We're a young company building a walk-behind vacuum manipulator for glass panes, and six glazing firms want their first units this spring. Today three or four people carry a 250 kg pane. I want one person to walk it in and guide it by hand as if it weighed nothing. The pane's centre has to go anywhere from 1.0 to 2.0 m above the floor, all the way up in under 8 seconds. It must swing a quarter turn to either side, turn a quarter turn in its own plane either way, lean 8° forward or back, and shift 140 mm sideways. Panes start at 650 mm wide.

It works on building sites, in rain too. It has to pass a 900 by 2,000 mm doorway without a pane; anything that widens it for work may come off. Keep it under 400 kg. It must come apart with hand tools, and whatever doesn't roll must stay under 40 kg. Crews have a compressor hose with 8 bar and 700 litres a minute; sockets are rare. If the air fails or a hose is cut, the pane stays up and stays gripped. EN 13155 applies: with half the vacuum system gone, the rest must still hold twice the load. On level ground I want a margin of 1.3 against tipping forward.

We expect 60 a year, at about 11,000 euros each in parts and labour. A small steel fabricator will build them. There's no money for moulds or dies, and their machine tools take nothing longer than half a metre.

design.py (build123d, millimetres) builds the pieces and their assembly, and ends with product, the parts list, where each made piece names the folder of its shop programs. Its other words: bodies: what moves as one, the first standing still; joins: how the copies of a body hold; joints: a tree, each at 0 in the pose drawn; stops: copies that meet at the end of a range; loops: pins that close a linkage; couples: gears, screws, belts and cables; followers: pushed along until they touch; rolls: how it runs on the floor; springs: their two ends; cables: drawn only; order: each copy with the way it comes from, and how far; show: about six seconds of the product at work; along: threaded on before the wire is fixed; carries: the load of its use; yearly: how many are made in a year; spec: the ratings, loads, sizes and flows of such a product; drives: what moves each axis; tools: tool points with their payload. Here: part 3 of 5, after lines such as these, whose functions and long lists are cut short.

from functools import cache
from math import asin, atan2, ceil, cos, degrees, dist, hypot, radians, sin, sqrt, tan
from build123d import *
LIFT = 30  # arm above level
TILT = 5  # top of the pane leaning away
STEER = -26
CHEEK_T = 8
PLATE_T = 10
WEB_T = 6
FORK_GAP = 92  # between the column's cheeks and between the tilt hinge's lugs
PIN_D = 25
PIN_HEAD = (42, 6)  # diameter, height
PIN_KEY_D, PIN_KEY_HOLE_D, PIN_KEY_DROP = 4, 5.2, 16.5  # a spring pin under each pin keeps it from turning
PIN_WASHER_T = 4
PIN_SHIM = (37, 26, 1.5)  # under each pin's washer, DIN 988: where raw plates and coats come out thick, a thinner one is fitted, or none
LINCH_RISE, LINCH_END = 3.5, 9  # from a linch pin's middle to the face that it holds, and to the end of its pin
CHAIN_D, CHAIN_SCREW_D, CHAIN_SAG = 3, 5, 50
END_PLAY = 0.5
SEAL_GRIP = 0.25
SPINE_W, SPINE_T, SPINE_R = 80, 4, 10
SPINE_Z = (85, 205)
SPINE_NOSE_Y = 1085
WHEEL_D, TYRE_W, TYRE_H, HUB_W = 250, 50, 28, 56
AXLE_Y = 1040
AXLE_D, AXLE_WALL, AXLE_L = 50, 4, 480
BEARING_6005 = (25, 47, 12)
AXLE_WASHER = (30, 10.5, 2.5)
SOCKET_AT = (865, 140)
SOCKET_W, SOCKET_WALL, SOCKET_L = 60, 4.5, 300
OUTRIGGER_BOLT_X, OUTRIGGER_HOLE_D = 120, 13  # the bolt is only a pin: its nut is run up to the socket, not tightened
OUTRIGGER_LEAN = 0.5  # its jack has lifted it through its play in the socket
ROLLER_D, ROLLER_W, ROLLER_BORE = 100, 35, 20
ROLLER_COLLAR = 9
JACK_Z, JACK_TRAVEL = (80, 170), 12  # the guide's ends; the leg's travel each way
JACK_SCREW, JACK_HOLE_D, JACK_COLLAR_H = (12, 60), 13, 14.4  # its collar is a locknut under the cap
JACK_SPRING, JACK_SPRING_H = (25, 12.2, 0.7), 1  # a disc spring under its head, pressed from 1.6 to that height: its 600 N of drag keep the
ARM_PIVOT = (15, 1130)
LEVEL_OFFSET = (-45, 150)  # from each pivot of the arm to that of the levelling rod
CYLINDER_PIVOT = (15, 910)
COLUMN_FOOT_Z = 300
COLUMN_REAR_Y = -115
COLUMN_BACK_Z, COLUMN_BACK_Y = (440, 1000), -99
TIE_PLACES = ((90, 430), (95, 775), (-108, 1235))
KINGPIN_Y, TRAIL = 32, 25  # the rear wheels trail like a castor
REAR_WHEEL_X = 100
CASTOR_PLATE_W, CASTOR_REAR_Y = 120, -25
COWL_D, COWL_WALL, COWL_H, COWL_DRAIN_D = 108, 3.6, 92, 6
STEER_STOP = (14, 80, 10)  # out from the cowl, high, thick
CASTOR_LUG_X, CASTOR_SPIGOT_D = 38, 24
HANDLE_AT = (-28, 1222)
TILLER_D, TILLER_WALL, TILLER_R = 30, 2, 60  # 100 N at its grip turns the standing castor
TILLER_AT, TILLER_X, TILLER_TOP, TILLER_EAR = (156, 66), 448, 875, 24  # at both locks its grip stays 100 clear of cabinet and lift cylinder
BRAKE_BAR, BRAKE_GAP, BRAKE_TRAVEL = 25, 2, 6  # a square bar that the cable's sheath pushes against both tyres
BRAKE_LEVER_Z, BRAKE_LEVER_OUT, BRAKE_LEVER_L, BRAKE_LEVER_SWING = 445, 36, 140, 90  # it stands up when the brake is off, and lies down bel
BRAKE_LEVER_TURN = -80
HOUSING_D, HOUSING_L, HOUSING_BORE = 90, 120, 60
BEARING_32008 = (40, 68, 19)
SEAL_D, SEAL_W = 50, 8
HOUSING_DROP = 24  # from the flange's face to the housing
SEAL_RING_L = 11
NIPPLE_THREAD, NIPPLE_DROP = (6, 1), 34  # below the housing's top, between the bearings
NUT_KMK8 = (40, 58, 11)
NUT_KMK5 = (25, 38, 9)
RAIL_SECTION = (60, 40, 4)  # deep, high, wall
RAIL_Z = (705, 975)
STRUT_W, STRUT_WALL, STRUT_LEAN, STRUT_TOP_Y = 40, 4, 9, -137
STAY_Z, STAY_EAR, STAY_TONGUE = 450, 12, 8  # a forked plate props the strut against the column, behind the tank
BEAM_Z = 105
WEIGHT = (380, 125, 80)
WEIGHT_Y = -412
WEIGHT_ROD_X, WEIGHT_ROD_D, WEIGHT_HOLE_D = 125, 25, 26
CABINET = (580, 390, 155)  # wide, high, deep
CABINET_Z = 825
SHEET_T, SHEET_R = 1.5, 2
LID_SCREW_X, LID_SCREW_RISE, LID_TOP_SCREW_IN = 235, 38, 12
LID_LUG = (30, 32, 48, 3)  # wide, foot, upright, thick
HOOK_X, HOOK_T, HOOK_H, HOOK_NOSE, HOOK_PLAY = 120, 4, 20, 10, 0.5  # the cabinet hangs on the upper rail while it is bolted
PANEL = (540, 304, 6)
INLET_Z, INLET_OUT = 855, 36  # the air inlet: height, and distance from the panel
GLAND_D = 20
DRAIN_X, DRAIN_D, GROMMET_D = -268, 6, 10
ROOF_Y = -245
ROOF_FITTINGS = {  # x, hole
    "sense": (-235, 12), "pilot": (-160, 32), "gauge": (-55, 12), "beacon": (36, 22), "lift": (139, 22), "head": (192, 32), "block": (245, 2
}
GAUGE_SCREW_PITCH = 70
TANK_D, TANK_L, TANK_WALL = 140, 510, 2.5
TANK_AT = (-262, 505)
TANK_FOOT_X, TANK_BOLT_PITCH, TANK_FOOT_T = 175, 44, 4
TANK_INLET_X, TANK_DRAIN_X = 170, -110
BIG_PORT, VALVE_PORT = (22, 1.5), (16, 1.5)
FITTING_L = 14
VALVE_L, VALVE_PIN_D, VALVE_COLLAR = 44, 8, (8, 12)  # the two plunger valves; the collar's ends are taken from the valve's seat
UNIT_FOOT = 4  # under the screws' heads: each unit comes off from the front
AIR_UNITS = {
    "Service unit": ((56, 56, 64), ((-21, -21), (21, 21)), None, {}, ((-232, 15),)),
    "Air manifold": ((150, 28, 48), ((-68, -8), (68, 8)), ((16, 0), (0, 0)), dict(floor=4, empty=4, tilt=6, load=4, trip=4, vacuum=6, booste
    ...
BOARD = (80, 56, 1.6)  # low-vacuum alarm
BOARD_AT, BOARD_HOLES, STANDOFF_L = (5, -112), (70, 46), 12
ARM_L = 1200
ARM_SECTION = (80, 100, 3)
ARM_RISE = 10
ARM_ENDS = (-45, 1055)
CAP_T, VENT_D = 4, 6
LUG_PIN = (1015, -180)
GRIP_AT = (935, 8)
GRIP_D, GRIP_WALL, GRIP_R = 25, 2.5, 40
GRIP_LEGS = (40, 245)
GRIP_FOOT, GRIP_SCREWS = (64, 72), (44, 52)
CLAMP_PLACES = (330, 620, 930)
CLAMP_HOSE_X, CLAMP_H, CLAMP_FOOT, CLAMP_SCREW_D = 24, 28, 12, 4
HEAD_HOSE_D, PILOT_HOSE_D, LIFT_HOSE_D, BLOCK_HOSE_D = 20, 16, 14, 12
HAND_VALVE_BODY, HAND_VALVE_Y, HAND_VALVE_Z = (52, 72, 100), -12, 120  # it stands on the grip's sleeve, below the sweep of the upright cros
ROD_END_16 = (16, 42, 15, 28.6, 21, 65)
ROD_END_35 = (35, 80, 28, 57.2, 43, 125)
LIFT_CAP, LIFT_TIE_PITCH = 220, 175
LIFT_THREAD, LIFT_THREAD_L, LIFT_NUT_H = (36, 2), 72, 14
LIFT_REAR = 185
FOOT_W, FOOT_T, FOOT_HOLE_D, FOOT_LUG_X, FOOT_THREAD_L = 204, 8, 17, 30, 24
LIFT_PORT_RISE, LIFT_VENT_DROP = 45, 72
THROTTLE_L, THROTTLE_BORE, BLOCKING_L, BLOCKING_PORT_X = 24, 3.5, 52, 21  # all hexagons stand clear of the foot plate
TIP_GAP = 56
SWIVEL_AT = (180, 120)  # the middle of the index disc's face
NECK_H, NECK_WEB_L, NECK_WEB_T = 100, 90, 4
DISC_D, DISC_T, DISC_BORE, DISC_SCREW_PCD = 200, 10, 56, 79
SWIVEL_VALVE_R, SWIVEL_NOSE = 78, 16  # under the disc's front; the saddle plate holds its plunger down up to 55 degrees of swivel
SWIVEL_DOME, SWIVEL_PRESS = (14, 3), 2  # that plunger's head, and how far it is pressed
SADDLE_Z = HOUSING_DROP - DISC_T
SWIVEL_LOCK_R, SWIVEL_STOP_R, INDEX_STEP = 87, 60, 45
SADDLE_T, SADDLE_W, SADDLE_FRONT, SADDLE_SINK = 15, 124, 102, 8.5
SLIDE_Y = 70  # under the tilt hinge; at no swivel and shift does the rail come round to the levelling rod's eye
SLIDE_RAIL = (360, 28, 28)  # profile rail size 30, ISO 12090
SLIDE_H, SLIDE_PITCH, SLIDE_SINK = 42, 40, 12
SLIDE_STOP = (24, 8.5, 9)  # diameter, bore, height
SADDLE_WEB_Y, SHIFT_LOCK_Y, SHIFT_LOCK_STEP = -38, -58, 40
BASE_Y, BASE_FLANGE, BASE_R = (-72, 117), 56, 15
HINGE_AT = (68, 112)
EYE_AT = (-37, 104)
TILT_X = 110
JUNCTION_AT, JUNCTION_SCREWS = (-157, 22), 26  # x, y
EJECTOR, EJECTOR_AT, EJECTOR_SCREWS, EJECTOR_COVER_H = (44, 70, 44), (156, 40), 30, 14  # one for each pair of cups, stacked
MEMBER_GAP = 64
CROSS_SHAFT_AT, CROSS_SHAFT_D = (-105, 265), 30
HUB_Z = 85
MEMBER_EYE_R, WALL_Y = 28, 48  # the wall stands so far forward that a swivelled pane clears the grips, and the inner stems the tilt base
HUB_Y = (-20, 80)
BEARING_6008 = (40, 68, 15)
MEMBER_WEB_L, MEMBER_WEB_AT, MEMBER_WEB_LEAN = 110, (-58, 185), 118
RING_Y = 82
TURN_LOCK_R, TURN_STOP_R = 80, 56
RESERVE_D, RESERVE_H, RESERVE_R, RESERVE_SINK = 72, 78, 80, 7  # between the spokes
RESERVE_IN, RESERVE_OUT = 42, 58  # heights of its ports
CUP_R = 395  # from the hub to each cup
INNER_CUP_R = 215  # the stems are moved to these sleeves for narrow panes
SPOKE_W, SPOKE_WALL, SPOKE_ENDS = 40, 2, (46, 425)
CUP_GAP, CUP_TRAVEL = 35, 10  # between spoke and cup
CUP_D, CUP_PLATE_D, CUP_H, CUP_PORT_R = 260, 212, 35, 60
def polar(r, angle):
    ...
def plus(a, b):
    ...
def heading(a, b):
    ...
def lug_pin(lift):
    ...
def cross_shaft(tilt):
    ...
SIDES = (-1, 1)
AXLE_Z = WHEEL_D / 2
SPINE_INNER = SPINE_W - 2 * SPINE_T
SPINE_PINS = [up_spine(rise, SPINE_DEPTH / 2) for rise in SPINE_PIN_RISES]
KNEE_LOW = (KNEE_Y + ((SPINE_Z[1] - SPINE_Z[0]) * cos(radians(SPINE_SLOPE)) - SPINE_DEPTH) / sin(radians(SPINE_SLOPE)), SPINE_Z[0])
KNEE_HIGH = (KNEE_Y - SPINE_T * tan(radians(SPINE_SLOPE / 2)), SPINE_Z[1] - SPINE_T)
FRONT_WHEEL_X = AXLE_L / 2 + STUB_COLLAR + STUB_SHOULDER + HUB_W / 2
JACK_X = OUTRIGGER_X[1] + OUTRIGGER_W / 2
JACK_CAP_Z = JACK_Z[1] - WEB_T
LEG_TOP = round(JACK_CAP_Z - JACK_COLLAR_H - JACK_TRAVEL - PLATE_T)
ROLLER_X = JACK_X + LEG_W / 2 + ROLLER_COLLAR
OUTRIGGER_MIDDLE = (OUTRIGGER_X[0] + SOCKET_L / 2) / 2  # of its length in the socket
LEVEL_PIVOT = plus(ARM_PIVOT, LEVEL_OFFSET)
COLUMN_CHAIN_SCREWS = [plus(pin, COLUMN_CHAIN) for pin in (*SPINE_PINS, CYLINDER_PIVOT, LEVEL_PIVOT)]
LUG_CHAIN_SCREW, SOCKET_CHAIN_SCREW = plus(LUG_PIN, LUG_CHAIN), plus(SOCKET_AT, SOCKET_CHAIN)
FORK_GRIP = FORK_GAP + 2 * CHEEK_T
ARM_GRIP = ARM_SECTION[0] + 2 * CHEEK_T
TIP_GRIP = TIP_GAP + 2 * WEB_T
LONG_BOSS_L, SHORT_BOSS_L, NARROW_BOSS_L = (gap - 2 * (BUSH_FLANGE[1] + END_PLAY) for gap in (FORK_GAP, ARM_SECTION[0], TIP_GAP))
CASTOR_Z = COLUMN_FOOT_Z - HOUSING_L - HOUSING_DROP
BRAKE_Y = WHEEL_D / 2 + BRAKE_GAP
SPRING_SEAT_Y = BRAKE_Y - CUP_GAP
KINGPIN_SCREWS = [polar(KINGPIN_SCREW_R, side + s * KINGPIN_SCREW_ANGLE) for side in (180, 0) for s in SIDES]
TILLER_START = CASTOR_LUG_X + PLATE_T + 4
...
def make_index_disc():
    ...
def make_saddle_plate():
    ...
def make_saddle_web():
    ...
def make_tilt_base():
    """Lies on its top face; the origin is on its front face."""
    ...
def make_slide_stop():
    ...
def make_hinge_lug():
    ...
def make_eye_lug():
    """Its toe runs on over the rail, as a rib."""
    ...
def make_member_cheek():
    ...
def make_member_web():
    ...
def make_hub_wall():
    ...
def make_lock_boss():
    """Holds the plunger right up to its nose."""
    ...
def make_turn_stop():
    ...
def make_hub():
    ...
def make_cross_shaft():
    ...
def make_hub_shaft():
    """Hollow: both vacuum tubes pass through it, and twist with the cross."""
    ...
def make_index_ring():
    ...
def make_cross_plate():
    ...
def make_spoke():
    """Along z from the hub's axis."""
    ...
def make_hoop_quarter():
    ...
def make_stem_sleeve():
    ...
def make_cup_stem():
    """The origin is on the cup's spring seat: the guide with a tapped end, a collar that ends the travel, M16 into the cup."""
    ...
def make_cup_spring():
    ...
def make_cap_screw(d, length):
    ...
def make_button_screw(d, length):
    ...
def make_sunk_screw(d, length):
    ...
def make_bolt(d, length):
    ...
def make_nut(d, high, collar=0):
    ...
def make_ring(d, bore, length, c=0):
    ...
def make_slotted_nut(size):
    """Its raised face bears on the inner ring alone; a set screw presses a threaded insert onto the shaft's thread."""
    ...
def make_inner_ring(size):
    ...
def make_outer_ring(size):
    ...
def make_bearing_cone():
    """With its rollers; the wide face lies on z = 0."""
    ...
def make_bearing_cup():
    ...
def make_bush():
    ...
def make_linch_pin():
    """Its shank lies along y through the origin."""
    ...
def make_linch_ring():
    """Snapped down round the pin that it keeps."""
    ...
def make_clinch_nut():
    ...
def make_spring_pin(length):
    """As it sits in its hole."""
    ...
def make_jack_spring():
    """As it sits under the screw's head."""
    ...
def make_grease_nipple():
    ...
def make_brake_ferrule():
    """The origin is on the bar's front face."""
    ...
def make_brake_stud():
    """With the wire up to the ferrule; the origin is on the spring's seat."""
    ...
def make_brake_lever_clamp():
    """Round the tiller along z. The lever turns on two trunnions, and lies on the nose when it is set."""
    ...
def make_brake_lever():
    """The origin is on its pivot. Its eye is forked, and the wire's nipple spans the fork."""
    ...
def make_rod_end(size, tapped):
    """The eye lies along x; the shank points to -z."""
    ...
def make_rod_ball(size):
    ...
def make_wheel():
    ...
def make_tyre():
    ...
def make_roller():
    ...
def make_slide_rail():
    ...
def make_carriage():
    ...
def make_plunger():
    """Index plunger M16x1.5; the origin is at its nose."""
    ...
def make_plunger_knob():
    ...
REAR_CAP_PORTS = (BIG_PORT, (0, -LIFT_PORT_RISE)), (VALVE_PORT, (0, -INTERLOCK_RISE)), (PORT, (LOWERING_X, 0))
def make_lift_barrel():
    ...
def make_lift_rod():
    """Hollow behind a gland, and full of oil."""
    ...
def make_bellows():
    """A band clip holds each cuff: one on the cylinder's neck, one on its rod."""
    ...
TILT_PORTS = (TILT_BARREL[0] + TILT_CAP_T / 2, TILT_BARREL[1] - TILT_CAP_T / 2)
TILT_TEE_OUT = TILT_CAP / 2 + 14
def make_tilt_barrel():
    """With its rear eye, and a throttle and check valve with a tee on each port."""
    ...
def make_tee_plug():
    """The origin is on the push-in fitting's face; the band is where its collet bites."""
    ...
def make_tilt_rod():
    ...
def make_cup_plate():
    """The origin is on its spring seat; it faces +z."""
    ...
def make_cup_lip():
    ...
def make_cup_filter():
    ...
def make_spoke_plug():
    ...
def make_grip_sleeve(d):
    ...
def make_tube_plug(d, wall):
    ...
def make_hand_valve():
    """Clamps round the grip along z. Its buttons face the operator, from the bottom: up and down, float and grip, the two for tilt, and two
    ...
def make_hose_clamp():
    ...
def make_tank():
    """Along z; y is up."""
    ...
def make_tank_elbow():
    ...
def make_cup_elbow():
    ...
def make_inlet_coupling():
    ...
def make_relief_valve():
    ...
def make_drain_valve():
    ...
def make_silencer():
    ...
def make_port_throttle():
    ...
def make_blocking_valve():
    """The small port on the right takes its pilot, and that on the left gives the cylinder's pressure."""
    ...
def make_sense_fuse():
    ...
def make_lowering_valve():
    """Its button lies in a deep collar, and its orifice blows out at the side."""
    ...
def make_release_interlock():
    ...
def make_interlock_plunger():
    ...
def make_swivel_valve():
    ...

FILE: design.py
@cache
def make_swivel_plunger():
    (d, high), tip = SWIVEL_DOME, -DISC_T - SADDLE_Z
    with BuildPart() as plunger:
        with BuildSketch(Plane.XZ):
            with BuildLine():
                TangentArc((0, tip), (d / 2, tip + high), tangent=(1, 0))
                Polyline((d / 2, tip + high), (d / 2, tip + high + 2), (0, tip + high + 2), (0, tip))
            make_face()
        revolve(axis=Axis.Z)
        barrel(VALVE_PIN_D, tip + high, VALVE_COLLAR[0])
        barrel(VALVE_PIN_D + 4, *VALVE_COLLAR)
    return plunger.part


JUNCTION_PORTS = {"piston": (-13, -8, 6), "rod": (-13, 8, 6), "air": (12, 8, 6), "good": (0, 0, 4), "release": (12, -9, 4)}  # x, y, tube
EJECTOR_PORTS = {"air": (-4, 6), "good": (-16, 4), "release": (-27, 4)}  # y, tube
EJECTOR_OUT_Y = -15


@cache
def make_junction():
    """The head hose ends in its rear face, and its five tubes leave by the top."""
    with BuildPart() as junction:
        block(42, 34, 0, 34)
        with Locations(Pos(0, -17, 19) * BACKWARD):
            push_in(HEAD_HOSE_D)
        for x, y, d in JUNCTION_PORTS.values():
            with Locations((x, y, 34)):
                push_in(d)
        with GridLocations(JUNCTION_SCREWS, 0, 2, 1):
            barrel(5, 0, 11, CUT)
    return junction.part


def stack_block(h):
    """Air, release and signal pass from block to block through sealed faces; two screws hold the stack."""
    block(*EJECTOR[:2], 0, h)
    holes(5.5, *[(s * EJECTOR_SCREWS / 2, 0) for s in SIDES])


@cache
def make_ejector():
    """Its gauge faces the operator; the silencer is in front, the vacuum port and the filter's bowl are outside."""
    w, length, h = EJECTOR
    with BuildPart() as ejector:
        stack_block(h)
        with Locations(Pos(0, -length / 2, h / 2) * BACKWARD):
            barrel(40, 0, 14)
            barrel(35, 12, 14, CUT)
        with Locations(Pos(0, length / 2, h / 2) * FORWARD):
            barrel(18, 0, 20)
        with Locations(Pos(w / 2, EJECTOR_OUT_Y, h / 2) * ACROSS):
            push_in(8)
        with Locations(Pos(w / 2, -EJECTOR_OUT_Y, h / 2) * ACROSS):
            barrel(26, 0, 20)
    return ejector.part


@cache
def make_ejector_cover():
    with BuildPart() as cover:
        stack_block(EJECTOR_COVER_H)
        for y, d in EJECTOR_PORTS.values():
            with Locations(Pos(-EJECTOR[0] / 2, y, EJECTOR_COVER_H / 2) * Rot(0, -90, 0)):
                push_in(d)
    return cover.part


@cache
def make_vacuum_reserve():
    """A pot on one through screw; its inlet faces -y, and its two outlets lie along x."""
    r, foot, wall = RESERVE_D / 2, 5, 1.5
    ports = [Pos(0, 1 - r, RESERVE_IN) * BACKWARD, *[Pos(s * (r - 1), 0, RESERVE_OUT) * outward(s) for s in SIDES]]
    with BuildPart() as pot:
        revolve(Plane.XZ * rounded((3.3, 0), (14, 0), (14, foot), (r, foot, 8), (r, RESERVE_H, 8), (5.5, RESERVE_H), (5.5, RESERVE_H - RESERVE_SINK), (3.3, RESERVE_H - RESERVE_SINK)), Axis.Z)
        with Locations(*ports):
            push_in(8)
            barrel(6, -4, FITTING_L, CUT)
        revolve(Plane.XZ * rounded((7, foot + wall), (r - wall, foot + wall, 8 - wall), (r - wall, RESERVE_H - wall, 8 - wall), (7, RESERVE_H - wall)), Axis.Z, mode=CUT)
    return pot.part


def bulkhead(hole):
    """The neck through the cabinet's wall and the collar outside it."""
    barrel(hole, -12, 0)
    barrel(hole + 6, 0, 5)


def roof_coupling(hole, d, length, hose_d, tubes):
    with BuildPart() as coupling:
        bulkhead(hole)
        barrel(d - 5, 0, length)
        barrel(d, 0.35 * length, 0.8 * length)
        barrel(hose_d + 0.2, length - 10, length, CUT)
        for x, y, tube_d in tubes.values():
            with Locations((x, y)):
                barrel(tube_d + 0.2, -12, -2, CUT)
    return coupling.part


def tube_ring(r, **tubes):
    """Sockets (x, y, tube), evenly spaced on a circle."""
    return {name: (*polar(r, 360 * (k + 0.25) / len(tubes)), d) for k, (name, d) in enumerate(tubes.items())}


COUPLING_L = {"sense": 90, "pilot": 55, "lift": 120, "head": 70, "block": 30}
COUPLING_TUBES = {
    "sense": tube_ring(0, sense=4),
    "pilot": tube_ring(11, ceiling=4, run=4, forth=4, air=4, back=4, grip=4, release=4, trim=4),
    "lift": tube_ring(0, lift=12),
    "head": tube_ring(10, good=4, rod=6, air=6, release=4, piston=6),
    "block": tube_ring(6, release=4, reset=4, run=4),
}


@cache
def make_sense_coupling():
    return roof_coupling(ROOF_FITTINGS["sense"][1], 16, COUPLING_L["sense"], 6, COUPLING_TUBES["sense"])


@cache
def make_pilot_coupling():
    return roof_coupling(ROOF_FITTINGS["pilot"][1], 32, COUPLING_L["pilot"], PILOT_HOSE_D, COUPLING_TUBES["pilot"])


@cache
def make_lift_coupling():
    return roof_coupling(ROOF_FITTINGS["lift"][1], 27, COUPLING_L["lift"], LIFT_HOSE_D, COUPLING_TUBES["lift"])


@cache
def make_head_coupling():
    return roof_coupling(ROOF_FITTINGS["head"][1], 38, COUPLING_L["head"], HEAD_HOSE_D, COUPLING_TUBES["head"])


@cache
def make_block_coupling():
    return roof_coupling(ROOF_FITTINGS["block"][1], 24, COUPLING_L["block"], BLOCK_HOSE_D, COUPLING_TUBES["block"])


@cache
def make_stop_button():
    with BuildPart() as button:
        barrel(BIG_PORT[0], -9, 0)
        barrel(28, 0, 5)
        barrel(20, 5, 18)
        revolve(Plane.XZ * rounded((0, 18), (20, 18, 1), (20, 30, 8), (0, 30)), Axis.Z)
    return button.part


@cache
def make_beacon():
    with BuildPart() as beacon:
        bulkhead(ROOF_FITTINGS["beacon"][1])
        revolve(Plane.XZ * rounded((0, 5), (20, 5, 2), (20, 85, 10), (0, 85)), Axis.Z)
    return beacon.part


@cache
def make_load_gauge():
    with BuildPart() as gauge:
        extrude(Plane.XZ * mirrored((50, 0), (50, 42, 6), (34, 42, 4), (34, 100, 30)), 20, both=True)
        with Locations(Pos(0, -20, 64) * BACKWARD):
            barrel(63, 0, 6)
            barrel(56, 3, 6, CUT)
        with GridLocations(GAUGE_SCREW_PITCH, 0, 2, 1):
            barrel(5, 0, 11, CUT)
        barrel(4.2, 0, 10, CUT)
    return gauge.part


@cache
def make_gland():
    with BuildPart() as gland:
        barrel(GLAND_D, -10, 0)
        extrude(hexagon(25), 5)
        revolve(Plane.XZ * rounded((0, 5), (12, 5), (12, 22, 5), (0, 22)), Axis.Z)
        holes(12.2, (0, 0))
    return gland.part


@cache
def make_grommet():
    with BuildPart() as grommet:
        lip = (GROMMET_D + 3, 1.5)
        revolve(half_section([lip, (GROMMET_D, SHEET_T), lip], [(DRAIN_D + 0.2, SHEET_T + 2 * lip[1])], start=-lip[1], c=0), Axis.Z)
    return grommet.part


@cache
def make_ring_nut(d):
    with BuildPart() as nut:
        extrude(hexagon(d + 6), 5)
        holes(d, (0, 0))
    return nut.part


def unit_ports(name):
    """The push-in ports (x, y, tube) on a unit's face."""
    _, _, row, tubes, _ = AIR_UNITS[name]
    return {key: (*plus(row[1], [(k - (len(tubes) - 1) / 2) * step for step in row[0]]), d) for k, (key, d) in enumerate(tubes.items())}


def air_unit(name):
    """A unit's body on the panel, with its two counterbored holes and its ports."""
    (w, h, depth), screws, *_ = AIR_UNITS[name]
    block(w, h, 0, depth)
    with Locations(*screws):
        barrel(5.5, 0, UNIT_FOOT, CUT)
        barrel(9.5, UNIT_FOOT, depth, CUT)
    for x, y, tube_d in unit_ports(name).values():
        with Locations((x, y, depth)):
            push_in(tube_d)
    return w, h, depth


BOWL_L = 72


@cache
def make_service_unit():
    with BuildPart() as unit:
        w, h, depth = air_unit("Service unit")
        with Locations(Pos(0, 0, INLET_OUT) * FORWARD):
            barrel(38, h / 2, h / 2 + 40)
            barrel(42, -h / 2 - BOWL_L, -h / 2)
        with Locations(Pos(0, -h / 2 - BOWL_L, INLET_OUT) * BACKWARD):
            push_in(DRAIN_D)
        with Locations(*[Pos(s * w / 2, 0, INLET_OUT) * Rot(0, s * 90, 0) for s in SIDES]):
            push_in(12)
        barrel(42, depth, depth + 16)
    return unit.part


@cache
def make_air_manifold():
    with BuildPart() as unit:
        w, _, _ = air_unit("Air manifold")
        with Locations(Pos(-w / 2, 0, INLET_OUT) * Rot(0, -90, 0)):
            push_in(12)
    return unit.part

@cache
def make_balance_regulator():
    with BuildPart() as unit:
        _, h, depth = air_unit("Balance regulator")
        with Locations(Pos(0, h / 2, depth / 2) * FORWARD):
            barrel(42, 0, 18)
            barrel(20, 18, 26)
            barrel(32, 26, 44)
        with Locations((0, 8)):
            barrel(26, depth, depth + 12)
    return unit.part


@cache
def make_pilot_reservoir():
    d = 48
    with BuildPart() as unit:
        w, h, depth = air_unit("Pilot reservoir")
        axis = Axis((0, d / 2 - h / 2, depth + d / 2 - 2), (1, 0, 0))
        for inset, mode in ((0, Mode.ADD), (1.5, CUT)):
            end, r = w / 2 - inset, d / 2 - inset
            revolve(Pos(axis.position) * rounded((-end, 0), (end, 0), (end, r, 16 - inset), (-end, r, 16 - inset)), axis, mode=mode)
    return unit.part


@cache
def make_sense_manifold():
    with BuildPart() as unit:
        air_unit("Sense manifold")
    return unit.part


@cache
def make_spool_valve(name):
    with BuildPart() as unit:
        w, h, depth = air_unit(name)
        with Locations(Pos(0, 0, depth / 2) * FORWARD):
            for s in SIDES:
                barrel(24, s * h / 2, s * (h / 2 + 12))
    return unit.part


@cache
def make_sensing_valve(name):
    with BuildPart() as unit:
        _, h, depth = air_unit(name)
        with Locations(Pos(0, 0, depth / 2) * FORWARD):
            barrel(20, h / 2, h / 2 + 14)
    return unit.part


@cache
def make_booster():
    with BuildPart() as unit:
        _, h, depth = air_unit("Booster")
        with Locations(Pos(0, h / 2, SOCKET_OUT) * FORWARD):
            push_in(12)
        with Locations((9, 0)):
            barrel(38, depth, depth + 14)
    return unit.part


SWITCH_TOP = 54  # its terminals, above its port


@cache
def make_pressure_switch():
    with BuildPart() as unit:
        _, h, depth = air_unit("Pressure switch")
        with Locations(Pos(0, 0, depth / 2) * FORWARD):
            barrel(28, h / 2, SWITCH_TOP - 16)
            block(36, 18, SWITCH_TOP - 16, SWITCH_TOP)
    return unit.part


@cache
def make_battery_box():
    with BuildPart() as unit:
        _, _, depth = air_unit("Battery box")
        fillet(unit.edges().filter_by(Axis.Z).filter_by(GeomType.LINE).filter_by(lambda e: e.length > depth - 1), 3)
    return unit.part


# ---------------------------------------------------------------- Where the links stand
def at(x, point):
    return Pos(x, *point)


def upright(x):
    """For a plate drawn in (y, z), or a tube along x, that starts at x."""
    return Plane.YZ.offset(x).location


def pair(gap, t):
    """Two upright plates with that gap between them."""
    return [upright(-gap / 2 - t), upright(gap / 2)]


def outward(s):
    """Turns z to the left (-1) or right (1), and keeps y up."""
    return Plane((0, 0, 0), (0, s, 0), (s, 0, 0)).location


ARM = at(0, ARM_PIVOT) * Rot(LIFT, 0, 0)
LEVEL = at(0, LEVEL_PIVOT) * Rot(LIFT, 0, 0) * FORWARD
FOOT = at(0, CYLINDER_PIVOT) * Rot(heading(CYLINDER_PIVOT, lug_pin(LIFT)), 0, 0)
RAM = FOOT * FORWARD
TIP = at(0, plus(ARM_PIVOT, polar(ARM_L, LIFT)))
HEAD = TIP * at(0, SWIVEL_AT)
MEMBER = HEAD * at(0, HINGE_AT) * Rot(-TILT, 0, 0)
HUB = MEMBER * Pos(0, 0, HUB_Z) * FORWARD
TILT_RAMS = [HEAD * at(s * TILT_X, cross_shaft(TILT)) * Rot(heading(cross_shaft(TILT), EYE_AT), 0, 0) * FORWARD for s in SIDES]
SPOKES = [HUB * Rot(0, 0, angle) for angle in SPOKE_ANGLES]
CUPS = [spoke * Pos(CUP_R, 0, CUP_Y) for spoke in SPOKES]
CASTOR = Pos(0, KINGPIN_Y) * Rot(0, 0, STEER)
SPINDLES = [CASTOR * Pos(0, 0, CASTOR_Z) * Rot(0, 180, 0), HEAD * Pos(0, 0, SADDLE_Z)]  # kingpin, swivel
HOUSINGS = [Pos(0, KINGPIN_Y, COLUMN_FOOT_Z - HOUSING_L) * Rot(0, 0, 180), SPINDLES[1] * Pos(0, 0, -HOUSING_DROP - HOUSING_L)]
NIPPLES = [housing * Pos(-HOUSING_D / 2, 0, HOUSING_L - NIPPLE_DROP) * outward(-1) for housing in HOUSINGS]
SEATS = [Pos(0, 0, -HOUSING_DROP) * FLIP, Pos(0, 0, -HOUSING_DROP - HOUSING_L)]  # z points into the housing from each end
WHEELS = [Pos(s * FRONT_WHEEL_X, AXLE_Y, AXLE_Z) * outward(s) for s in SIDES] + [CASTOR * Pos(s * REAR_WHEEL_X, -TRAIL, AXLE_Z) * outward(s) for s in SIDES]
ROLLERS = [Pos(s * ROLLER_X, SOCKET_AT[0], ROLLER_D / 2) * outward(s) for s in SIDES]
JACKS = [Pos(s * JACK_X, SOCKET_AT[0]) for s in SIDES]
OUTRIGGERS = [at(s * OUTRIGGER_MIDDLE, SOCKET_AT) * outward(s) * Rot(-OUTRIGGER_LEAN, 0, 0) * Rot(0, 0, 90) for s in SIDES]
REAR_AXIS = CASTOR * Pos(0, -TRAIL, AXLE_Z)
BRAKE = REAR_AXIS * FORWARD
BRAKE_FERRULE = BRAKE * Pos(0, 0, BRAKE_Y + BRAKE_BAR)
TILLER = REAR_AXIS * Pos(TILLER_X, TILLER_AT[0])  # along its upright leg
BRAKE_CLAMP = TILLER * Pos(0, 0, BRAKE_LEVER_Z) * Rot(0, 0, BRAKE_LEVER_TURN)
BRAKE_LEVER = BRAKE_CLAMP * Pos(BRAKE_LEVER_OUT, 0)
KINGPIN_FLANGE = Pos(0, KINGPIN_Y, COLUMN_FOOT_Z - 2 * PLATE_T)
AXLE_ENDS = [wheel * Pos(0, 0, HUB_W / 2) for wheel in WHEELS] + [roller * Pos(0, 0, ROLLER_W + END_PLAY) for roller in ROLLERS]
AXLE_ENDS += [MEMBER * at(s * CROSS_SHAFT_L / 2, CROSS_SHAFT_AT) * outward(s) for s in SIDES]
LEVEL_EYES = [at(0, LEVEL_PIVOT), TIP * at(0, LEVEL_OFFSET)]
LONG_BOSSES = [ARM, FOOT, MEMBER, LEVEL_EYES[0]]
BOSSES = [*[(f, LONG_BOSS_L) for f in LONG_BOSSES], (TIP, SHORT_BOSS_L), (LEVEL_EYES[1], NARROW_BOSS_L)]
BUSHES = [f * outward(s) * Pos(0, 0, length / 2) for f, length in BOSSES for s in SIDES]
FORKS = [*[(at(0, p), -1) for p in SPINE_PINS], (at(0, ARM_PIVOT), 1), (at(0, CYLINDER_PIVOT), -1), (HEAD * at(0, HINGE_AT), 1), (LEVEL_EYES[0], -1)]  # and the linch pin's side
FORK_PINS = [f * Pos(-s * FORK_GRIP / 2, 0) * outward(s) for f, s in FORKS]
ARM_PINS = [ARM * at(-s * ARM_GRIP / 2, p) * outward(s) for p, s in (((ARM_L, 0), 1), (LUG_PIN, -1))]
TIP_PIN = LEVEL_EYES[1] * upright(-TIP_GRIP / 2)
PIN_SHIMS = [p * Pos(0, 0, grip) for pins, grip in ((FORK_PINS, FORK_GRIP), (ARM_PINS, ARM_GRIP), ([TIP_PIN], TIP_GRIP)) for p in pins]
PIN_WASHERS = [p * Pos(0, 0, PIN_SHIM[2]) for p in PIN_SHIMS]
OUTRIGGER_BOLTS = [Pos(s * OUTRIGGER_BOLT_X, SOCKET_AT[0], SOCKET_AT[1] + SOCKET_W / 2) for s in SIDES]
WEIGHT_RODS = [Pos(s * WEIGHT_ROD_X, WEIGHT_Y, SHELF_Z) * Rot(0, 0, 180) for s in SIDES]
LINCH_PINS = [w * Pos(0, 0, PIN_WASHER_T + LINCH_RISE) for w in PIN_WASHERS] + [rod * Pos(0, 0, WEIGHT_ROD_HOLE) for rod in WEIGHT_RODS]
CHAIN_SCREWS = [at(-FORK_GRIP / 2, p) * outward(-1) for p in COLUMN_CHAIN_SCREWS] + [ARM * at(-ARM_GRIP / 2, LUG_CHAIN_SCREW) * outward(-1)]
CHAIN_SCREWS += [at(s * SPINE_W / 2, SOCKET_CHAIN_SCREW) * outward(s) for s in SIDES]
TILT_EYES = [HEAD * at(s * TILT_X, EYE_AT) * outward(s) for s in SIDES]
GRIPS = [ARM * at(s * ARM_GRIP / 2, GRIP_AT) * outward(s) for s in SIDES]
GRIP_ENDS = [ARM * Pos(s * (ARM_GRIP / 2 + WEB_T + GRIP_LEGS[0] + GRIP_R), GRIP_AT[0], GRIP_AT[1] - GRIP_R - GRIP_LEGS[1]) for s in SIDES]
HAND_VALVE = GRIP_ENDS[1] * Pos(0, 0, HAND_VALVE_Z)
STOP_BUTTON = HAND_VALVE * Pos(0, HAND_VALVE_Y + HAND_VALVE_BODY[1] / 2, HAND_VALVE_BODY[2] / 2) * FORWARD
CLAMPS = [ARM * Pos(0, along, ARM_TOP) for along in CLAMP_PLACES]
PLUNGERS = [HEAD * Pos(0, -SWIVEL_LOCK_R, 1.5), HEAD * Pos(0, SHIFT_LOCK_Y, SADDLE_TOP + SADDLE_WEB_H + 1.5), HUB * Pos(TURN_LOCK_R, 0, RING_Y - 1.5) * FLIP]
PLUNGER_NUTS = [HEAD * Pos(0, -SWIVEL_LOCK_R, SADDLE_TOP), HEAD * Pos(0, SHIFT_LOCK_Y, BASE_TOP), HUB * Pos(TURN_LOCK_R, 0, WALL_Y) * FLIP]
JUNCTION = HEAD * Pos(*JUNCTION_AT, BASE_TOP)
EJECTORS = [HEAD * Pos(*EJECTOR_AT, BASE_TOP + k * EJECTOR[2]) for k in range(2)]
EJECTOR_COVER = EJECTORS[1] * Pos(0, 0, EJECTOR[2])
RAIL_FACE = HEAD * Pos(0, SLIDE_Y, SLIDE_TOP - SLIDE_RAIL[2]) * FLIP
TEE_PLUGS = [TILT_RAMS[1] * Pos(4 + FITTING_L, TILT_TEE_OUT, z) * ACROSS for z in TILT_PORTS]
RESERVES = [HUB * Rot(0, 0, angle) * Pos(0, RESERVE_R, SPOKE_Y) for angle in (0, 180)]
CUP_ELBOWS = [cup * Pos(-CUP_PORT_R, 0, 10) * Rot(0, 180, 0) for cup in CUPS]
PORT_THROTTLE, INTERLOCK, LOWERING_VALVE = (RAM * Pos(*place, LIFT_REAR) * FLIP for _, place in REAR_CAP_PORTS)
BLOCKING_VALVE = PORT_THROTTLE * Pos(0, 0, THROTTLE_L)
SENSE_FUSE = BLOCKING_VALVE * Pos(-BLOCKING_PORT_X, 0, BLOCKING_L - 16)
SWIVEL_VALVE = HEAD * Pos(0, SWIVEL_VALVE_R, -DISC_T) * FLIP
TANK = at(0, TANK_AT) * upright(0)
TANK_ELBOW = at(-TANK_L / 2 - 10, TANK_AT) * Rot(0, -90, 0)
TANK_INLET = Pos(TANK_INLET_X, TANK_AT[0], TANK_AT[1] - TANK_D / 2 - 10) * FLIP
FACE = Pos(0, PANEL_Y - PANEL[2], PANEL_Z) * BACKWARD  # the panel's face: x across, y up, z toward the lid
UNITS = {name: [FACE * Pos(*place) for place in unit[-1]] for name, unit in AIR_UNITS.items()}
ROOF = {name: Pos(x, ROOF_Y, CABINET_ROOF) for name, (x, _) in ROOF_FITTINGS.items()}
GLAND = Pos(-CABINET[0] / 2, INLET_Y, INLET_Z) * Rot(0, -90, 0)
LID_FACES = [Pos(s * LID_SCREW_X, LID_Y, CABINET_FLOOR + LID_SCREW_RISE) * BACKWARD for s in SIDES]
LID_TOPS = [Pos(s * LID_SCREW_X, LID_TOP_SCREW_Y, CABINET_ROOF + SHEET_T) for s in SIDES]
BOARD_PLACE = FACE * Pos(*BOARD_AT, STANDOFF_L - PANEL[2])

if __name__ == "__main__":
    assembly = Compound(children=[
        *[p * make_spine_side() for p in pair(SPINE_INNER, SPINE_T)],  # Spine side
        at(0, KNEE_LOW) * Rot(0, 0, 180) * make_spine_floor(),  # Spine floor-1
        at(0, KNEE_HIGH) * Rot(0, 0, 180) * make_spine_roof(),  # Spine roof-1
        Pos(0, SPINE_NOSE_Y, sum(SPINE_Z) / 2) * BACKWARD * make_spine_nose(),  # Spine nose-1
        *[at(END_PLAY - FORK_GAP / 2, p) * ACROSS * make_spine_sleeve() for p in SPINE_PINS],  # Spine sleeve
        Pos(-AXLE_L / 2, AXLE_Y, AXLE_Z) * ACROSS * make_axle_tube(),  # Axle tube-1
        *[Pos(s * AXLE_L / 2, AXLE_Y, AXLE_Z) * outward(s) * make_stub_axle() for s in SIDES],  # Stub axle
        at(0, SOCKET_AT) * upright(0) * make_socket(),  # Socket-1
        *[Pos(s * SPINE_W / 2, SOCKET_AT[0] - SOCKET_W / 2, SOCKET_AT[1] - SOCKET_W / 2 + 2 * SOCKET_WALL) * Rot(0, 0, 45 * s - 135) * make_socket_gusset() for s in SIDES],  # Socket gusset
        *[p * make_outrigger() for p in OUTRIGGERS],  # Outrigger
        *[p * Pos(0, 0, JACK_Z[0]) * make_jack_guide() for p in JACKS],  # Jack guide
        *[p * Pos(0, 0, JACK_CAP_Z) * make_jack_cap() for p in JACKS],  # Jack cap
        *[p * Pos(0, 0, JACK_Z[1]) * make_jack_spring() for p in JACKS],  # Jack spring
        *[p * Pos(0, 0, JACK_Z[1] + JACK_SPRING_H) * make_bolt(*JACK_SCREW) for p in JACKS],  # Jack screw
        *[p * Pos(0, 0, JACK_CAP_Z) * FLIP * make_nut(12, 10.8, 3.6) for p in JACKS],  # Jack collar
        *[p * Pos(0, 0, LEG_TOP) * make_jack_nut() for p in JACKS],  # Jack nut
        *[p * Pos(0, 0, ROLLER_D / 2) * make_outrigger_leg() for p in JACKS],  # Outrigger leg
        *[p * Pos(0, 0, -ROLLER_COLLAR) * make_roller_stub() for p in ROLLERS],  # Roller stub
        *[p * Pos(0, 0, END_PLAY / 2) * make_roller() for p in ROLLERS],  # Roller
        *[p * make_bolt(12, 80) for p in OUTRIGGER_BOLTS],  # Outrigger bolt
        *[p * Pos(0, 0, -SOCKET_W) * FLIP * make_nut(12, 10.8, 3.6) for p in OUTRIGGER_BOLTS],  # Outrigger nut
        *[p * make_wheel() for p in WHEELS],  # Wheel
        *[p * make_tyre() for p in WHEELS],  # Tyre
        *[p * Pos(0, 0, z) * make_inner_ring(BEARING_6005) for p in WHEELS for z in (-HUB_W / 2, HUB_W / 2 - BEARING_6005[2])],  # Wheel bearing inner
        *[p * Pos(0, 0, z) * make_outer_ring(BEARING_6005) for p in WHEELS for z in (-HUB_W / 2, HUB_W / 2 - BEARING_6005[2])],  # Wheel bearing outer
        *[p * Pos(0, 0, BEARING_6005[2] - HUB_W / 2) * make_wheel_spacer() for p in WHEELS],  # Wheel spacer
        *[p * make_ring(*AXLE_WASHER) for p in AXLE_ENDS],  # Axle washer
        *[p * Pos(0, 0, AXLE_WASHER[2]) * make_bolt(10, 20) for p in AXLE_ENDS],  # Axle bolt
        *[p * make_column_cheek() for p in pair(FORK_GAP, CHEEK_T)],  # Column cheek
        Pos(0, COLUMN_BACK_Y, sum(COLUMN_BACK_Z) / 2) * BACKWARD * make_column_back(),  # Column back-1
        *[at(0, p) * BACKWARD * make_column_tie() for p in TIE_PLACES],  # Column tie
        Pos(0, KINGPIN_Y, COLUMN_FOOT_Z - PLATE_T) * make_column_foot(),  # Column foot-1
        KINGPIN_FLANGE * make_kingpin_flange(),  # Kingpin flange-1
        *[KINGPIN_FLANGE * Pos(*p) * FLIP * make_cap_screw(10, 20) for p in KINGPIN_SCREWS],  # Kingpin screw
        *[Plane((s * FORK_GRIP / 2, *HANDLE_AT), (s, 0, 0), (0, s, 0)).location * make_column_handle() for s in SIDES],  # Column handle
        *[Pos(0, RAIL_Y, z) * upright(0) * make_cabinet_rail() for z in RAIL_Z],  # Cabinet rail
        *[Pos(x, CABINET_Y, z) * FORWARD * make_rail_sleeve() for x, z in CABINET_BOLTS],  # Rail sleeve
        Pos(0, STRUT_FOOT_Y, BEAM_Z) * Rot(-STRUT_LEAN, 0, 0) * Rot(0, 0, 90) * make_weight_strut(),  # Weight strut-1
        Pos(0, STAY_Y, STAY_Z) * make_weight_stay(),  # Weight stay-1
        Pos(0, STRUT_FOOT_Y, BEAM_Z) * BACKWARD * Rot(0, 0, -90) * make_weight_beam(),  # Weight beam-1
        Pos(0, WEIGHT_Y, SHELF_Z) * make_weight_shelf(),  # Weight shelf-1
        *[p * make_weight_rod() for p in WEIGHT_RODS],  # Weight rod
        *[Pos(0, WEIGHT_Y, z) * make_weight() for z in WEIGHT_ZS],  # Weight
        *[Pos(s * WEIGHT[0] / 2, WEIGHT_Y, z + WEIGHT[2] / 2) * outward(s) * make_weight_handle() for z in WEIGHT_ZS for s in SIDES],  # Weight handle
        *[p * make_bearing_housing() for p in HOUSINGS],  # Bearing housing
        *[p * make_grease_nipple() for p in NIPPLES],  # Grease nipple
        *[p * make_spindle() for p in SPINDLES],  # Spindle
        *[p * seat * Pos(0, 0, SEAL_W + 1) * make_bearing_cone() for p in SPINDLES for seat in SEATS],  # Bearing cone
        *[p * seat * Pos(0, 0, SEAL_W + 1) * make_bearing_cup() for p in SPINDLES for seat in SEATS],  # Bearing cup
        *[p * seat * make_ring(BEARING_32008[1] + SEAL_GRIP, SEAL_D, SEAL_W, 0.5) for p in SPINDLES for seat in SEATS],  # Shaft seal
        *[p * SEATS[1] * Pos(0, 0, SEAL_W + 1 - SEAL_RING_L) * make_seal_ring() for p in SPINDLES],  # Seal ring
        *[p * SEATS[1] * Pos(0, 0, SEAL_W + 1 - SEAL_RING_L - NUT_KMK8[2]) * make_slotted_nut(NUT_KMK8) for p in SPINDLES],  # Spindle nut
        *[SPINDLES[0] * Pos(*hole, PLATE_T) * make_sunk_screw(10, 20) for hole in FLANGE_HOLES],  # Flange screw
        *[SPINDLES[1] * Pos(*hole, SADDLE_T) * make_sunk_screw(10, 25) for hole in FLANGE_HOLES],  # Saddle screw
        SPINDLES[0] * make_castor_plate(),  # Castor plate-1
        CASTOR * Pos(0, 0, CASTOR_Z) * make_castor_cowl(),  # Castor cowl-1
        CASTOR * Pos(-(COWL_D + STEER_STOP[0]) / 2, STEER_STOP[2] / 2, COLUMN_FOOT_Z - 2 * PLATE_T - 2 - STEER_STOP[1] / 2) * BACKWARD * make_steer_stop(),  # Steer stop-1
        REAR_AXIS * at(-TILLER_START, TILLER_AT) * BACKWARD * make_tiller(),  # Tiller-1
        TILLER * Pos(0, 0, TILLER_TOP) * FLIP * make_grip_sleeve(TILLER_D),  # Tiller grip-1
        REAR_AXIS * at(-TILLER_START, TILLER_AT) * ACROSS * make_tube_plug(TILLER_D, TILLER_WALL),  # Tiller plug-1
        *[REAR_AXIS * p * make_castor_lug() for p in pair(2 * CASTOR_LUG_X, PLATE_T)],  # Castor lug
        *[BRAKE * Pos(0, 0, y) * make_castor_web() for y in (CASTOR_REAR_Y, SPRING_SEAT_Y - PLATE_T)],  # Castor web
        *[REAR_AXIS * outward(s) * Pos(0, 0, CASTOR_LUG_X + PLATE_T) * make_rear_stub() for s in SIDES],  # Rear stub
        BRAKE * Pos(0, 0, BRAKE_Y) * make_brake_bar(),  # Brake bar-1
        BRAKE_FERRULE * make_brake_ferrule(),  # Brake ferrule-1
        BRAKE * Pos(0, 0, SPRING_SEAT_Y) * make_brake_stud(),  # Brake stud-1
        BRAKE * Pos(0, 0, SPRING_SEAT_Y - PLATE_T) * FLIP * make_nut(8, 6.8),  # Brake nut-1
        BRAKE * Pos(0, 0, SPRING_SEAT_Y) * make_cup_spring(),  # Brake spring-1
        BRAKE_CLAMP * make_brake_lever_clamp(),  # Brake lever clamp-1
        BRAKE_LEVER * make_brake_lever(),  # Brake lever-1
        *[p * make_fork_pin() for p in FORK_PINS],  # Fork pin
        *[p * make_arm_pin() for p in ARM_PINS],  # Arm pin
        TIP_PIN * make_tip_pin(),  # Tip pin-1
        *[p * make_ring(*PIN_SHIM) for p in PIN_SHIMS],  # Pin shim
        *[p * make_ring(44, PIN_D, PIN_WASHER_T) for p in PIN_WASHERS],  # Pin washer
        *[p * make_linch_pin() for p in LINCH_PINS],  # Linch pin
        *[p * make_linch_ring() for p in LINCH_PINS],  # Linch ring
        *[p * make_button_screw(CHAIN_SCREW_D, 8) for p in CHAIN_SCREWS],  # Chain screw
        *[p * Pos(0, -PIN_KEY_DROP, -PIN_HEAD[1]) * make_spring_pin(PIN_HEAD[1] + WEB_T) for p in (*FORK_PINS, *ARM_PINS, TIP_PIN)],  # Pin key
        *[p * upright(-LONG_BOSS_L / 2) * make_long_boss() for p in LONG_BOSSES],  # Long boss
        TIP * upright(-SHORT_BOSS_L / 2) * make_short_boss(),  # Short boss-1
        LEVEL_EYES[1] * upright(-NARROW_BOSS_L / 2) * make_narrow_boss(),  # Narrow boss-1
        *[p * make_bush() for p in BUSHES],  # Bush
        Pos(0, CABINET_Y, CABINET_Z) * BACKWARD * make_cabinet(),  # Cabinet-1
        *[Pos(0, CABINET_Y, RAIL_Z[1] + RAIL_SECTION[1] / 2) * p * make_cabinet_hook() for p in pair(2 * HOOK_X, HOOK_T)],  # Cabinet hook
        Pos(0, LID_Y, LID_Z) * Rot(0, 0, 180) * BACKWARD * make_lid(),  # Lid-1
        *[Pos(s * LID_SCREW_X, LID_Y + SHEET_T, CABINET_FLOOR + SHEET_T) * Rot(0, 0, 180) * make_lid_lug() for s in SIDES],  # Lid lug
        *[p * make_button_screw(5, 8) for p in LID_FACES + LID_TOPS],  # Lid screw
        *[p * Pos(0, 0, -SHEET_T - t) * FLIP * make_clinch_nut() for places, t in ((LID_FACES, LID_LUG[3]), (LID_TOPS, SHEET_T)) for p in places],  # Clinch nut
        FACE * Pos(0, 0, -PANEL[2]) * make_panel(),  # Panel-1
        *[Pos(x, PANEL_Y, z) * FORWARD * make_panel_spacer() for x, z in CABINET_BOLTS + PANEL_SCREWS],  # Panel spacer
        *[Pos(x, COLUMN_REAR_Y, z) * FORWARD * make_bolt(8, 70) for x, z in CABINET_BOLTS],  # Cabinet bolt
        *[Pos(x, PANEL_Y - PANEL[2], z) * BACKWARD * make_bolt(8, 16) for x, z in PANEL_SCREWS],  # Panel screw
        *[p * make_service_unit() for p in UNITS["Service unit"]],  # Service unit
        *[p * make_air_manifold() for p in UNITS["Air manifold"]],  # Air manifold
        *[p * make_balance_regulator() for p in UNITS["Balance regulator"]],  # Balance regulator
        *[p * make_pilot_reservoir() for p in UNITS["Pilot reservoir"]],  # Pilot reservoir
        *[p * make_spool_valve("Selector valve") for p in UNITS["Selector valve"]],  # Selector valve
        *[p * make_spool_valve("Tilt valve") for p in UNITS["Tilt valve"]],  # Tilt valve
        *[p * make_spool_valve("Vacuum valve") for p in UNITS["Vacuum valve"]],  # Vacuum valve
        *[p * make_spool_valve("Tracking valve") for p in UNITS["Tracking valve"]],  # Tracking valve
        *[p * make_sensing_valve("Trip valve") for p in UNITS["Trip valve"]],  # Trip valve
        *[p * make_sensing_valve("Sense guard") for p in UNITS["Sense guard"]],  # Sense guard
        *[p * make_sense_manifold() for p in UNITS["Sense manifold"]],  # Sense manifold
        *[p * make_booster() for p in UNITS["Booster"]],  # Booster
        *[p * make_pressure_switch() for p in UNITS["Pressure switch"]],  # Pressure switch
        *[p * make_battery_box() for p in UNITS["Battery box"]],  # Battery box
        *[FACE * Pos(*p, UNIT_FOOT) * make_cap_screw(5, 10) for p in UNIT_SCREWS],  # Unit screw
        BOARD_PLACE * make_alarm_board(),  # Alarm board-1
        *[FACE * Pos(*p, -PANEL[2]) * make_ring(4.2, 3, STANDOFF_L) for p in BOARD_SCREWS],  # Standoff
        *[FACE * Pos(*p, STANDOFF_L - PANEL[2] + BOARD[2]) * make_cap_screw(3, 8) for p in BOARD_SCREWS],  # Board screw
        ROOF["sense"] * make_sense_coupling(),  # Sense coupling-1
        ROOF["pilot"] * make_pilot_coupling(),  # Pilot coupling-1
        ROOF["gauge"] * make_load_gauge(),  # Load gauge-1
        ROOF["beacon"] * make_beacon(),  # Beacon-1
        ROOF["lift"] * make_lift_coupling(),  # Lift coupling-1
        ROOF["head"] * make_head_coupling(),  # Head coupling-1
        ROOF["block"] * make_block_coupling(),  # Block coupling-1
        *[ROOF[name] * Pos(0, 0, -SHEET_T) * FLIP * make_ring_nut(ROOF_FITTINGS[name][1]) for name in ("beacon", "lift", "block")],  # Roof nut
        *[ROOF[name] * Pos(0, 0, -SHEET_T) * FLIP * make_ring_nut(ROOF_FITTINGS[name][1]) for name in ("pilot", "head")],  # Head coupling nut
        ROOF["sense"] * Pos(0, 0, -SHEET_T) * FLIP * make_ring_nut(ROOF_FITTINGS["sense"][1]),  # Sense coupling nut-1
        *[ROOF["gauge"] * Pos(s * GAUGE_SCREW_PITCH / 2, 0, -SHEET_T) * FLIP * make_cap_screw(5, 10) for s in SIDES],  # Gauge screw
        GLAND * make_gland(),  # Gland-1
        GLAND * Pos(0, 0, -SHEET_T) * FLIP * make_ring_nut(GLAND_D),  # Gland nut-1
        Pos(DRAIN_X, INLET_Y, CABINET_FLOOR) * make_grommet(),  # Grommet-1
        TANK * make_tank(),  # Tank-1
        *[Pos(*p, CABINET_FLOOR - TANK_FOOT_T) * FLIP * make_bolt(8, 20) for p in TANK_BOLTS],  # Tank bolt
        *[Pos(*p, CABINET_FLOOR + SHEET_T) * make_nut(8, 6.8, 2.4) for p in TANK_BOLTS],  # Tank nut
        TANK_ELBOW * make_tank_elbow(),  # Tank elbow-1
        TANK_INLET * make_inlet_coupling(),  # Inlet coupling-1

        at(TANK_L / 2 + 10, TANK_AT) * ACROSS * make_relief_valve(),  # Relief valve-1
        Pos(TANK_DRAIN_X, TANK_AT[0], TANK_AT[1] - TANK_D / 2 - 10) * FLIP * make_drain_valve(),  # Drain valve-1
        ARM * Plane((0, 0, ARM_RISE), (0, 0, 1), (0, 1, 0)).location * make_arm_tube(),  # Arm tube-1
        *[ARM * Pos(0, y, ARM_RISE) * BACKWARD * make_arm_cap() for y in (ARM_ENDS[0], ARM_ENDS[1] + CAP_T)],  # Arm cap
        *[ARM * p * make_arm_side() for p in pair(ARM_SECTION[0], CHEEK_T)],  # Arm side
        *[p * make_grip_foot() for p in GRIPS],  # Grip foot
        *[p * Plane((0, 0, WEB_T), (0, 0, 1), (1, 0, 0)).location * make_grip_tube() for p in GRIPS],  # Grip tube
        *[p * Pos(i * GRIP_SCREWS[0] / 2, j * GRIP_SCREWS[1] / 2, WEB_T) * make_cap_screw(6, 12) for p in GRIPS for i in SIDES for j in SIDES],  # Grip screw
        GRIP_ENDS[0] * make_tube_plug(GRIP_D, GRIP_WALL),  # Grip plug-1
        GRIP_ENDS[1] * make_grip_sleeve(GRIP_D),  # Grip sleeve-1
        HAND_VALVE * make_hand_valve(),  # Hand valve-1
        STOP_BUTTON * make_stop_button(),  # Stop button-1
        *[p * make_hose_clamp() for p in CLAMPS],  # Hose clamp
        *[p * Pos(0, 0, CLAMP_FOOT) * make_cap_screw(CLAMP_SCREW_D, 16) for p in CLAMPS],  # Clamp screw
        LEVEL * make_level_tube(),  # Level tube-1
        FOOT * Pos(0, LIFT_BARREL[0]) * BACKWARD * make_foot_plate(),  # Foot plate-1
        *[FOOT * p * make_foot_lug() for p in pair(2 * FOOT_LUG_X, CHEEK_T)],  # Foot lug
        *[RAM * Pos(i * LIFT_TIE_PITCH / 2, j * LIFT_TIE_PITCH / 2, LIFT_REAR - FOOT_T) * FLIP * make_cap_screw(16, 30) for i in SIDES for j in SIDES],  # Foot screw
        RAM * make_lift_barrel(),  # Lift barrel-1
        RAM * Pos(0, 0, LIFT_PISTON_AT) * make_lift_rod(),  # Lift rod-1
        RAM * Pos(0, 0, BELLOWS_AT) * make_bellows(),  # Bellows-1
        RAM * Pos(0, 0, LIFT_L - ROD_END_35[5]) * FLIP * make_nut(LIFT_THREAD[0], LIFT_NUT_H),  # Lift locknut-1
        RAM * Pos(0, 0, LIFT_L) * make_rod_end(ROD_END_35, LIFT_THREAD[0]),  # Lift rod end-1
        RAM * Pos(0, 0, LIFT_L) * ACROSS * make_rod_ball(ROD_END_35),  # Lift ball-1
        *[ARM * at(0, LUG_PIN) * outward(s) * Pos(0, 0, ROD_END_35[4] / 2) * make_eye_spacer() for s in SIDES],  # Eye spacer
        PORT_THROTTLE * make_port_throttle(),  # Port throttle-1
        BLOCKING_VALVE * make_blocking_valve(),  # Blocking valve-1
        SENSE_FUSE * make_sense_fuse(),  # Sense fuse-1
        LOWERING_VALVE * make_lowering_valve(),  # Lowering valve-1
        INTERLOCK * make_release_interlock(),  # Release interlock-1
        INTERLOCK * make_interlock_plunger(),  # Interlock plunger-1
        RAM * Pos(0, LIFT_VENT_DROP, LIFT_BARREL[1]) * make_silencer(),  # Silencer-1
        *[TIP * p * make_tip_cheek() for p in pair(TIP_GAP, WEB_T)],  # Tip cheek
        *[TIP * Pos(0, SWIVEL_AT[0] - (HOUSING_D + NECK_WEB_L) / 2, z) * make_neck_web() for z in (0, NECK_H - NECK_WEB_T)],  # Neck web
        HEAD * Pos(0, 0, -DISC_T) * make_index_disc(),  # Index disc-1
        *[HEAD * Pos(*p) * make_sunk_screw(5, 16) for p in DISC_HOLES],  # Disc screw
        SWIVEL_VALVE * make_swivel_valve(),  # Swivel valve-1
        SWIVEL_VALVE * make_swivel_plunger(),  # Swivel plunger-1
        *[HEAD * p * make_cap_screw(10, 10) for p in (*[Pos(*stop) for stop in SWIVEL_STOPS], Pos(0, SWIVEL_STOP_R, SADDLE_Z) * FLIP)],  # Swivel stop
        HEAD * Pos(0, 0, SADDLE_Z) * make_saddle_plate(),  # Saddle plate-1
        HEAD * Pos(0, SADDLE_WEB_Y, SADDLE_TOP + SADDLE_WEB_H) * BACKWARD * make_saddle_web(),  # Saddle web-1
        HEAD * Pos(0, SLIDE_Y, CARRIAGE_Z) * make_carriage(),  # Carriage-1
        *[HEAD * Pos(*p, SADDLE_Z + SADDLE_SINK) * FLIP * make_cap_screw(8, 16) for p in CARRIAGE_HOLES],  # Carriage screw
        HEAD * Pos(0, SLIDE_Y, SLIDE_TOP) * make_slide_rail(),  # Slide rail-1
        *[RAIL_FACE * Pos(x, 0, -SLIDE_SINK) * make_cap_screw(8, 25) for x in SLIDE_SCREW_XS],  # Rail screw
        *[RAIL_FACE * Pos(s * SLIDE_STOP_X, 0) * make_slide_stop() for s in SIDES],  # Slide stop
        *[RAIL_FACE * Pos(s * SLIDE_STOP_X, 0, SLIDE_STOP[2]) * make_cap_screw(8, 45) for s in SIDES],  # Slide stop screw
        HEAD * Pos(0, BASE_Y[1], BASE_TOP) * Rot(0, 180, 0) * make_tilt_base(),  # Tilt base-1
        *[HEAD * at(0, HINGE_AT) * p * make_hinge_lug() for p in pair(FORK_GAP, CHEEK_T)],  # Hinge lug
        *[p * Pos(0, 0, -ROD_END_16[4] / 2 - PLATE_T) * FLIP * make_nut(16, 14.8, 4.8) for p in TILT_EYES],  # Eye nut
        *[HEAD * at(0, EYE_AT) * p * make_eye_lug() for p in pair(2 * (TILT_X - PLATE_T) - ROD_END_16[4], PLATE_T)],  # Eye lug
        *[p * Pos(0, 0, ROD_END_16[4] / 2) * make_cap_screw(16, 55) for p in TILT_EYES],  # Eye bolt
        *[p * make_rod_ball(ROD_END_16) for p in TILT_EYES],  # Tilt ball
        *[p * make_plunger() for p in PLUNGERS],  # Plunger
        *[p * make_plunger_knob() for p in PLUNGERS],  # Plunger knob
        *[p * make_nut(16, 8) for p in PLUNGER_NUTS],  # Plunger nut
        JUNCTION * make_junction(),  # Junction-1
        *[JUNCTION * Pos(s * JUNCTION_SCREWS / 2, 0, -PLATE_T) * FLIP * make_cap_screw(5, 16) for s in SIDES],  # Junction screw
        *[p * make_ejector() for p in EJECTORS],  # Ejector
        EJECTOR_COVER * make_ejector_cover(),  # Ejector cover-1
        *[EJECTOR_COVER * Pos(s * EJECTOR_SCREWS / 2, 0, EJECTOR_COVER_H) * make_cap_screw(5, 110) for s in SIDES],  # Ejector screw
        *[MEMBER * p * make_member_cheek() for p in pair(MEMBER_GAP, WEB_T)],  # Member cheek
        MEMBER * at(0, MEMBER_WEB_AT) * Rot(MEMBER_WEB_LEAN, 0, 0) * make_member_web(),  # Member web-1
        MEMBER * Pos(0, WALL_Y + PLATE_T, HUB_Z) * BACKWARD * make_hub_wall(),  # Hub wall-1
        HUB * make_hub(),  # Hub-1
        MEMBER * at(0, CROSS_SHAFT_AT) * ACROSS * make_cross_shaft(),  # Cross shaft-1
        HUB * Pos(-TURN_STOP_R, 0, WALL_Y) * make_turn_stop(),  # Turn stop-1
        HUB * Pos(TURN_LOCK_R, 0, WALL_Y) * make_lock_boss(),  # Lock boss-1
        *[p * make_tilt_barrel() for p in TILT_RAMS],  # Tilt barrel
        *[p * make_tee_plug() for p in TEE_PLUGS],  # Tee plug
        *[p * Pos(0, 0, TILT_PISTON_AT) * make_tilt_rod() for p in TILT_RAMS],  # Tilt rod
        *[p * Pos(0, 0, TILT_L - ROD_END_16[5]) * FLIP * make_nut(16, 8) for p in TILT_RAMS],  # Tilt locknut
        *[p * Pos(0, 0, TILT_L) * make_rod_end(ROD_END_16, 16) for p in TILT_RAMS],  # Tilt rod end
        HUB * Pos(0, 0, HUB_Y[0]) * make_inner_ring(BEARING_6005),  # Rear bearing inner-1
        HUB * Pos(0, 0, HUB_Y[0]) * make_outer_ring(BEARING_6005),  # Rear bearing outer-1
        HUB * Pos(0, 0, HUB_Y[1] - BEARING_6008[2]) * make_inner_ring(BEARING_6008),  # Front bearing inner-1
        HUB * Pos(0, 0, HUB_Y[1] - BEARING_6008[2]) * make_outer_ring(BEARING_6008),  # Front bearing outer-1
        HUB * make_hub_shaft(),  # Hub shaft-1
        HUB * Pos(0, 0, HUB_Y[0] - NUT_KMK5[2]) * make_slotted_nut(NUT_KMK5),  # Hub nut-1
        *[p * make_vacuum_reserve() for p in RESERVES],  # Vacuum reserve
        *[p * Pos(0, 0, RESERVE_H - RESERVE_SINK) * make_cap_screw(6, 80) for p in RESERVES],  # Reserve screw
        HUB * Pos(0, 0, RING_Y) * make_index_ring(),  # Index ring-1
        *[HUB * Pos(*p, RING_Y) * FLIP * make_cap_screw(8, 16) for p in RING_SCREWS],  # Ring screw
        HUB * Pos(0, 0, CROSS_PLATE_Y) * make_cross_plate(),  # Cross plate-1
        *[HUB * Pos(*p, SPOKE_Y + PLATE_T) * make_cap_screw(8, 20) for p in SHAFT_HOLES],  # Shaft screw
        *[p * Pos(0, 0, SPOKE_Y + SPOKE_W / 2) * ACROSS * make_spoke() for p in SPOKES],  # Spoke
        *[p * Pos(SPOKE_W / 2, SPOKE_W / 2, SPOKE_Y + SPOKE_W / 2) * make_hoop_quarter() for p in SPOKES],  # Hoop quarter
        *[p * Pos(SPOKE_ENDS[1], 0, SPOKE_Y + SPOKE_W / 2) * ACROSS * make_spoke_plug() for p in SPOKES],  # Spoke plug
        *[p * Pos(r, 0, CUP_Y - STEM_L) * make_stem_sleeve() for r in (CUP_R, INNER_CUP_R) for p in SPOKES],  # Stem sleeve
        *[p * make_cup_stem() for p in CUPS],  # Cup stem
        *[p * Pos(0, 0, -CUP_GAP) * make_cup_spring() for p in CUPS],  # Cup spring
        *[p * Pos(0, 0, -STEM_L) * FLIP * make_ring(*AXLE_WASHER) for p in CUPS],  # Stem washer
        *[p * Pos(0, 0, -STEM_L - AXLE_WASHER[2]) * FLIP * make_bolt(10, 20) for p in CUPS],  # Stem bolt
        *[p * make_cup_plate() for p in CUPS],  # Cup plate
        *[p * make_cup_lip() for p in CUPS],  # Cup lip
        *[p * Pos(-CUP_PORT_R, 0) * make_cup_filter() for p in CUPS],  # Cup filter
        *[p * make_cup_elbow() for p in CUP_ELBOWS],  # Cup elbow
    ])


# ---------------------------------------------------------------- Pieces
GREY, ZINC, BLACK = "#a6a9ad paint", "zinc steel", "black plastic"
S355, S235, DC01, ALUMINIUM = "structural steel S355", "mild steel S235", "steel DC01", "aluminium 6061-T6"
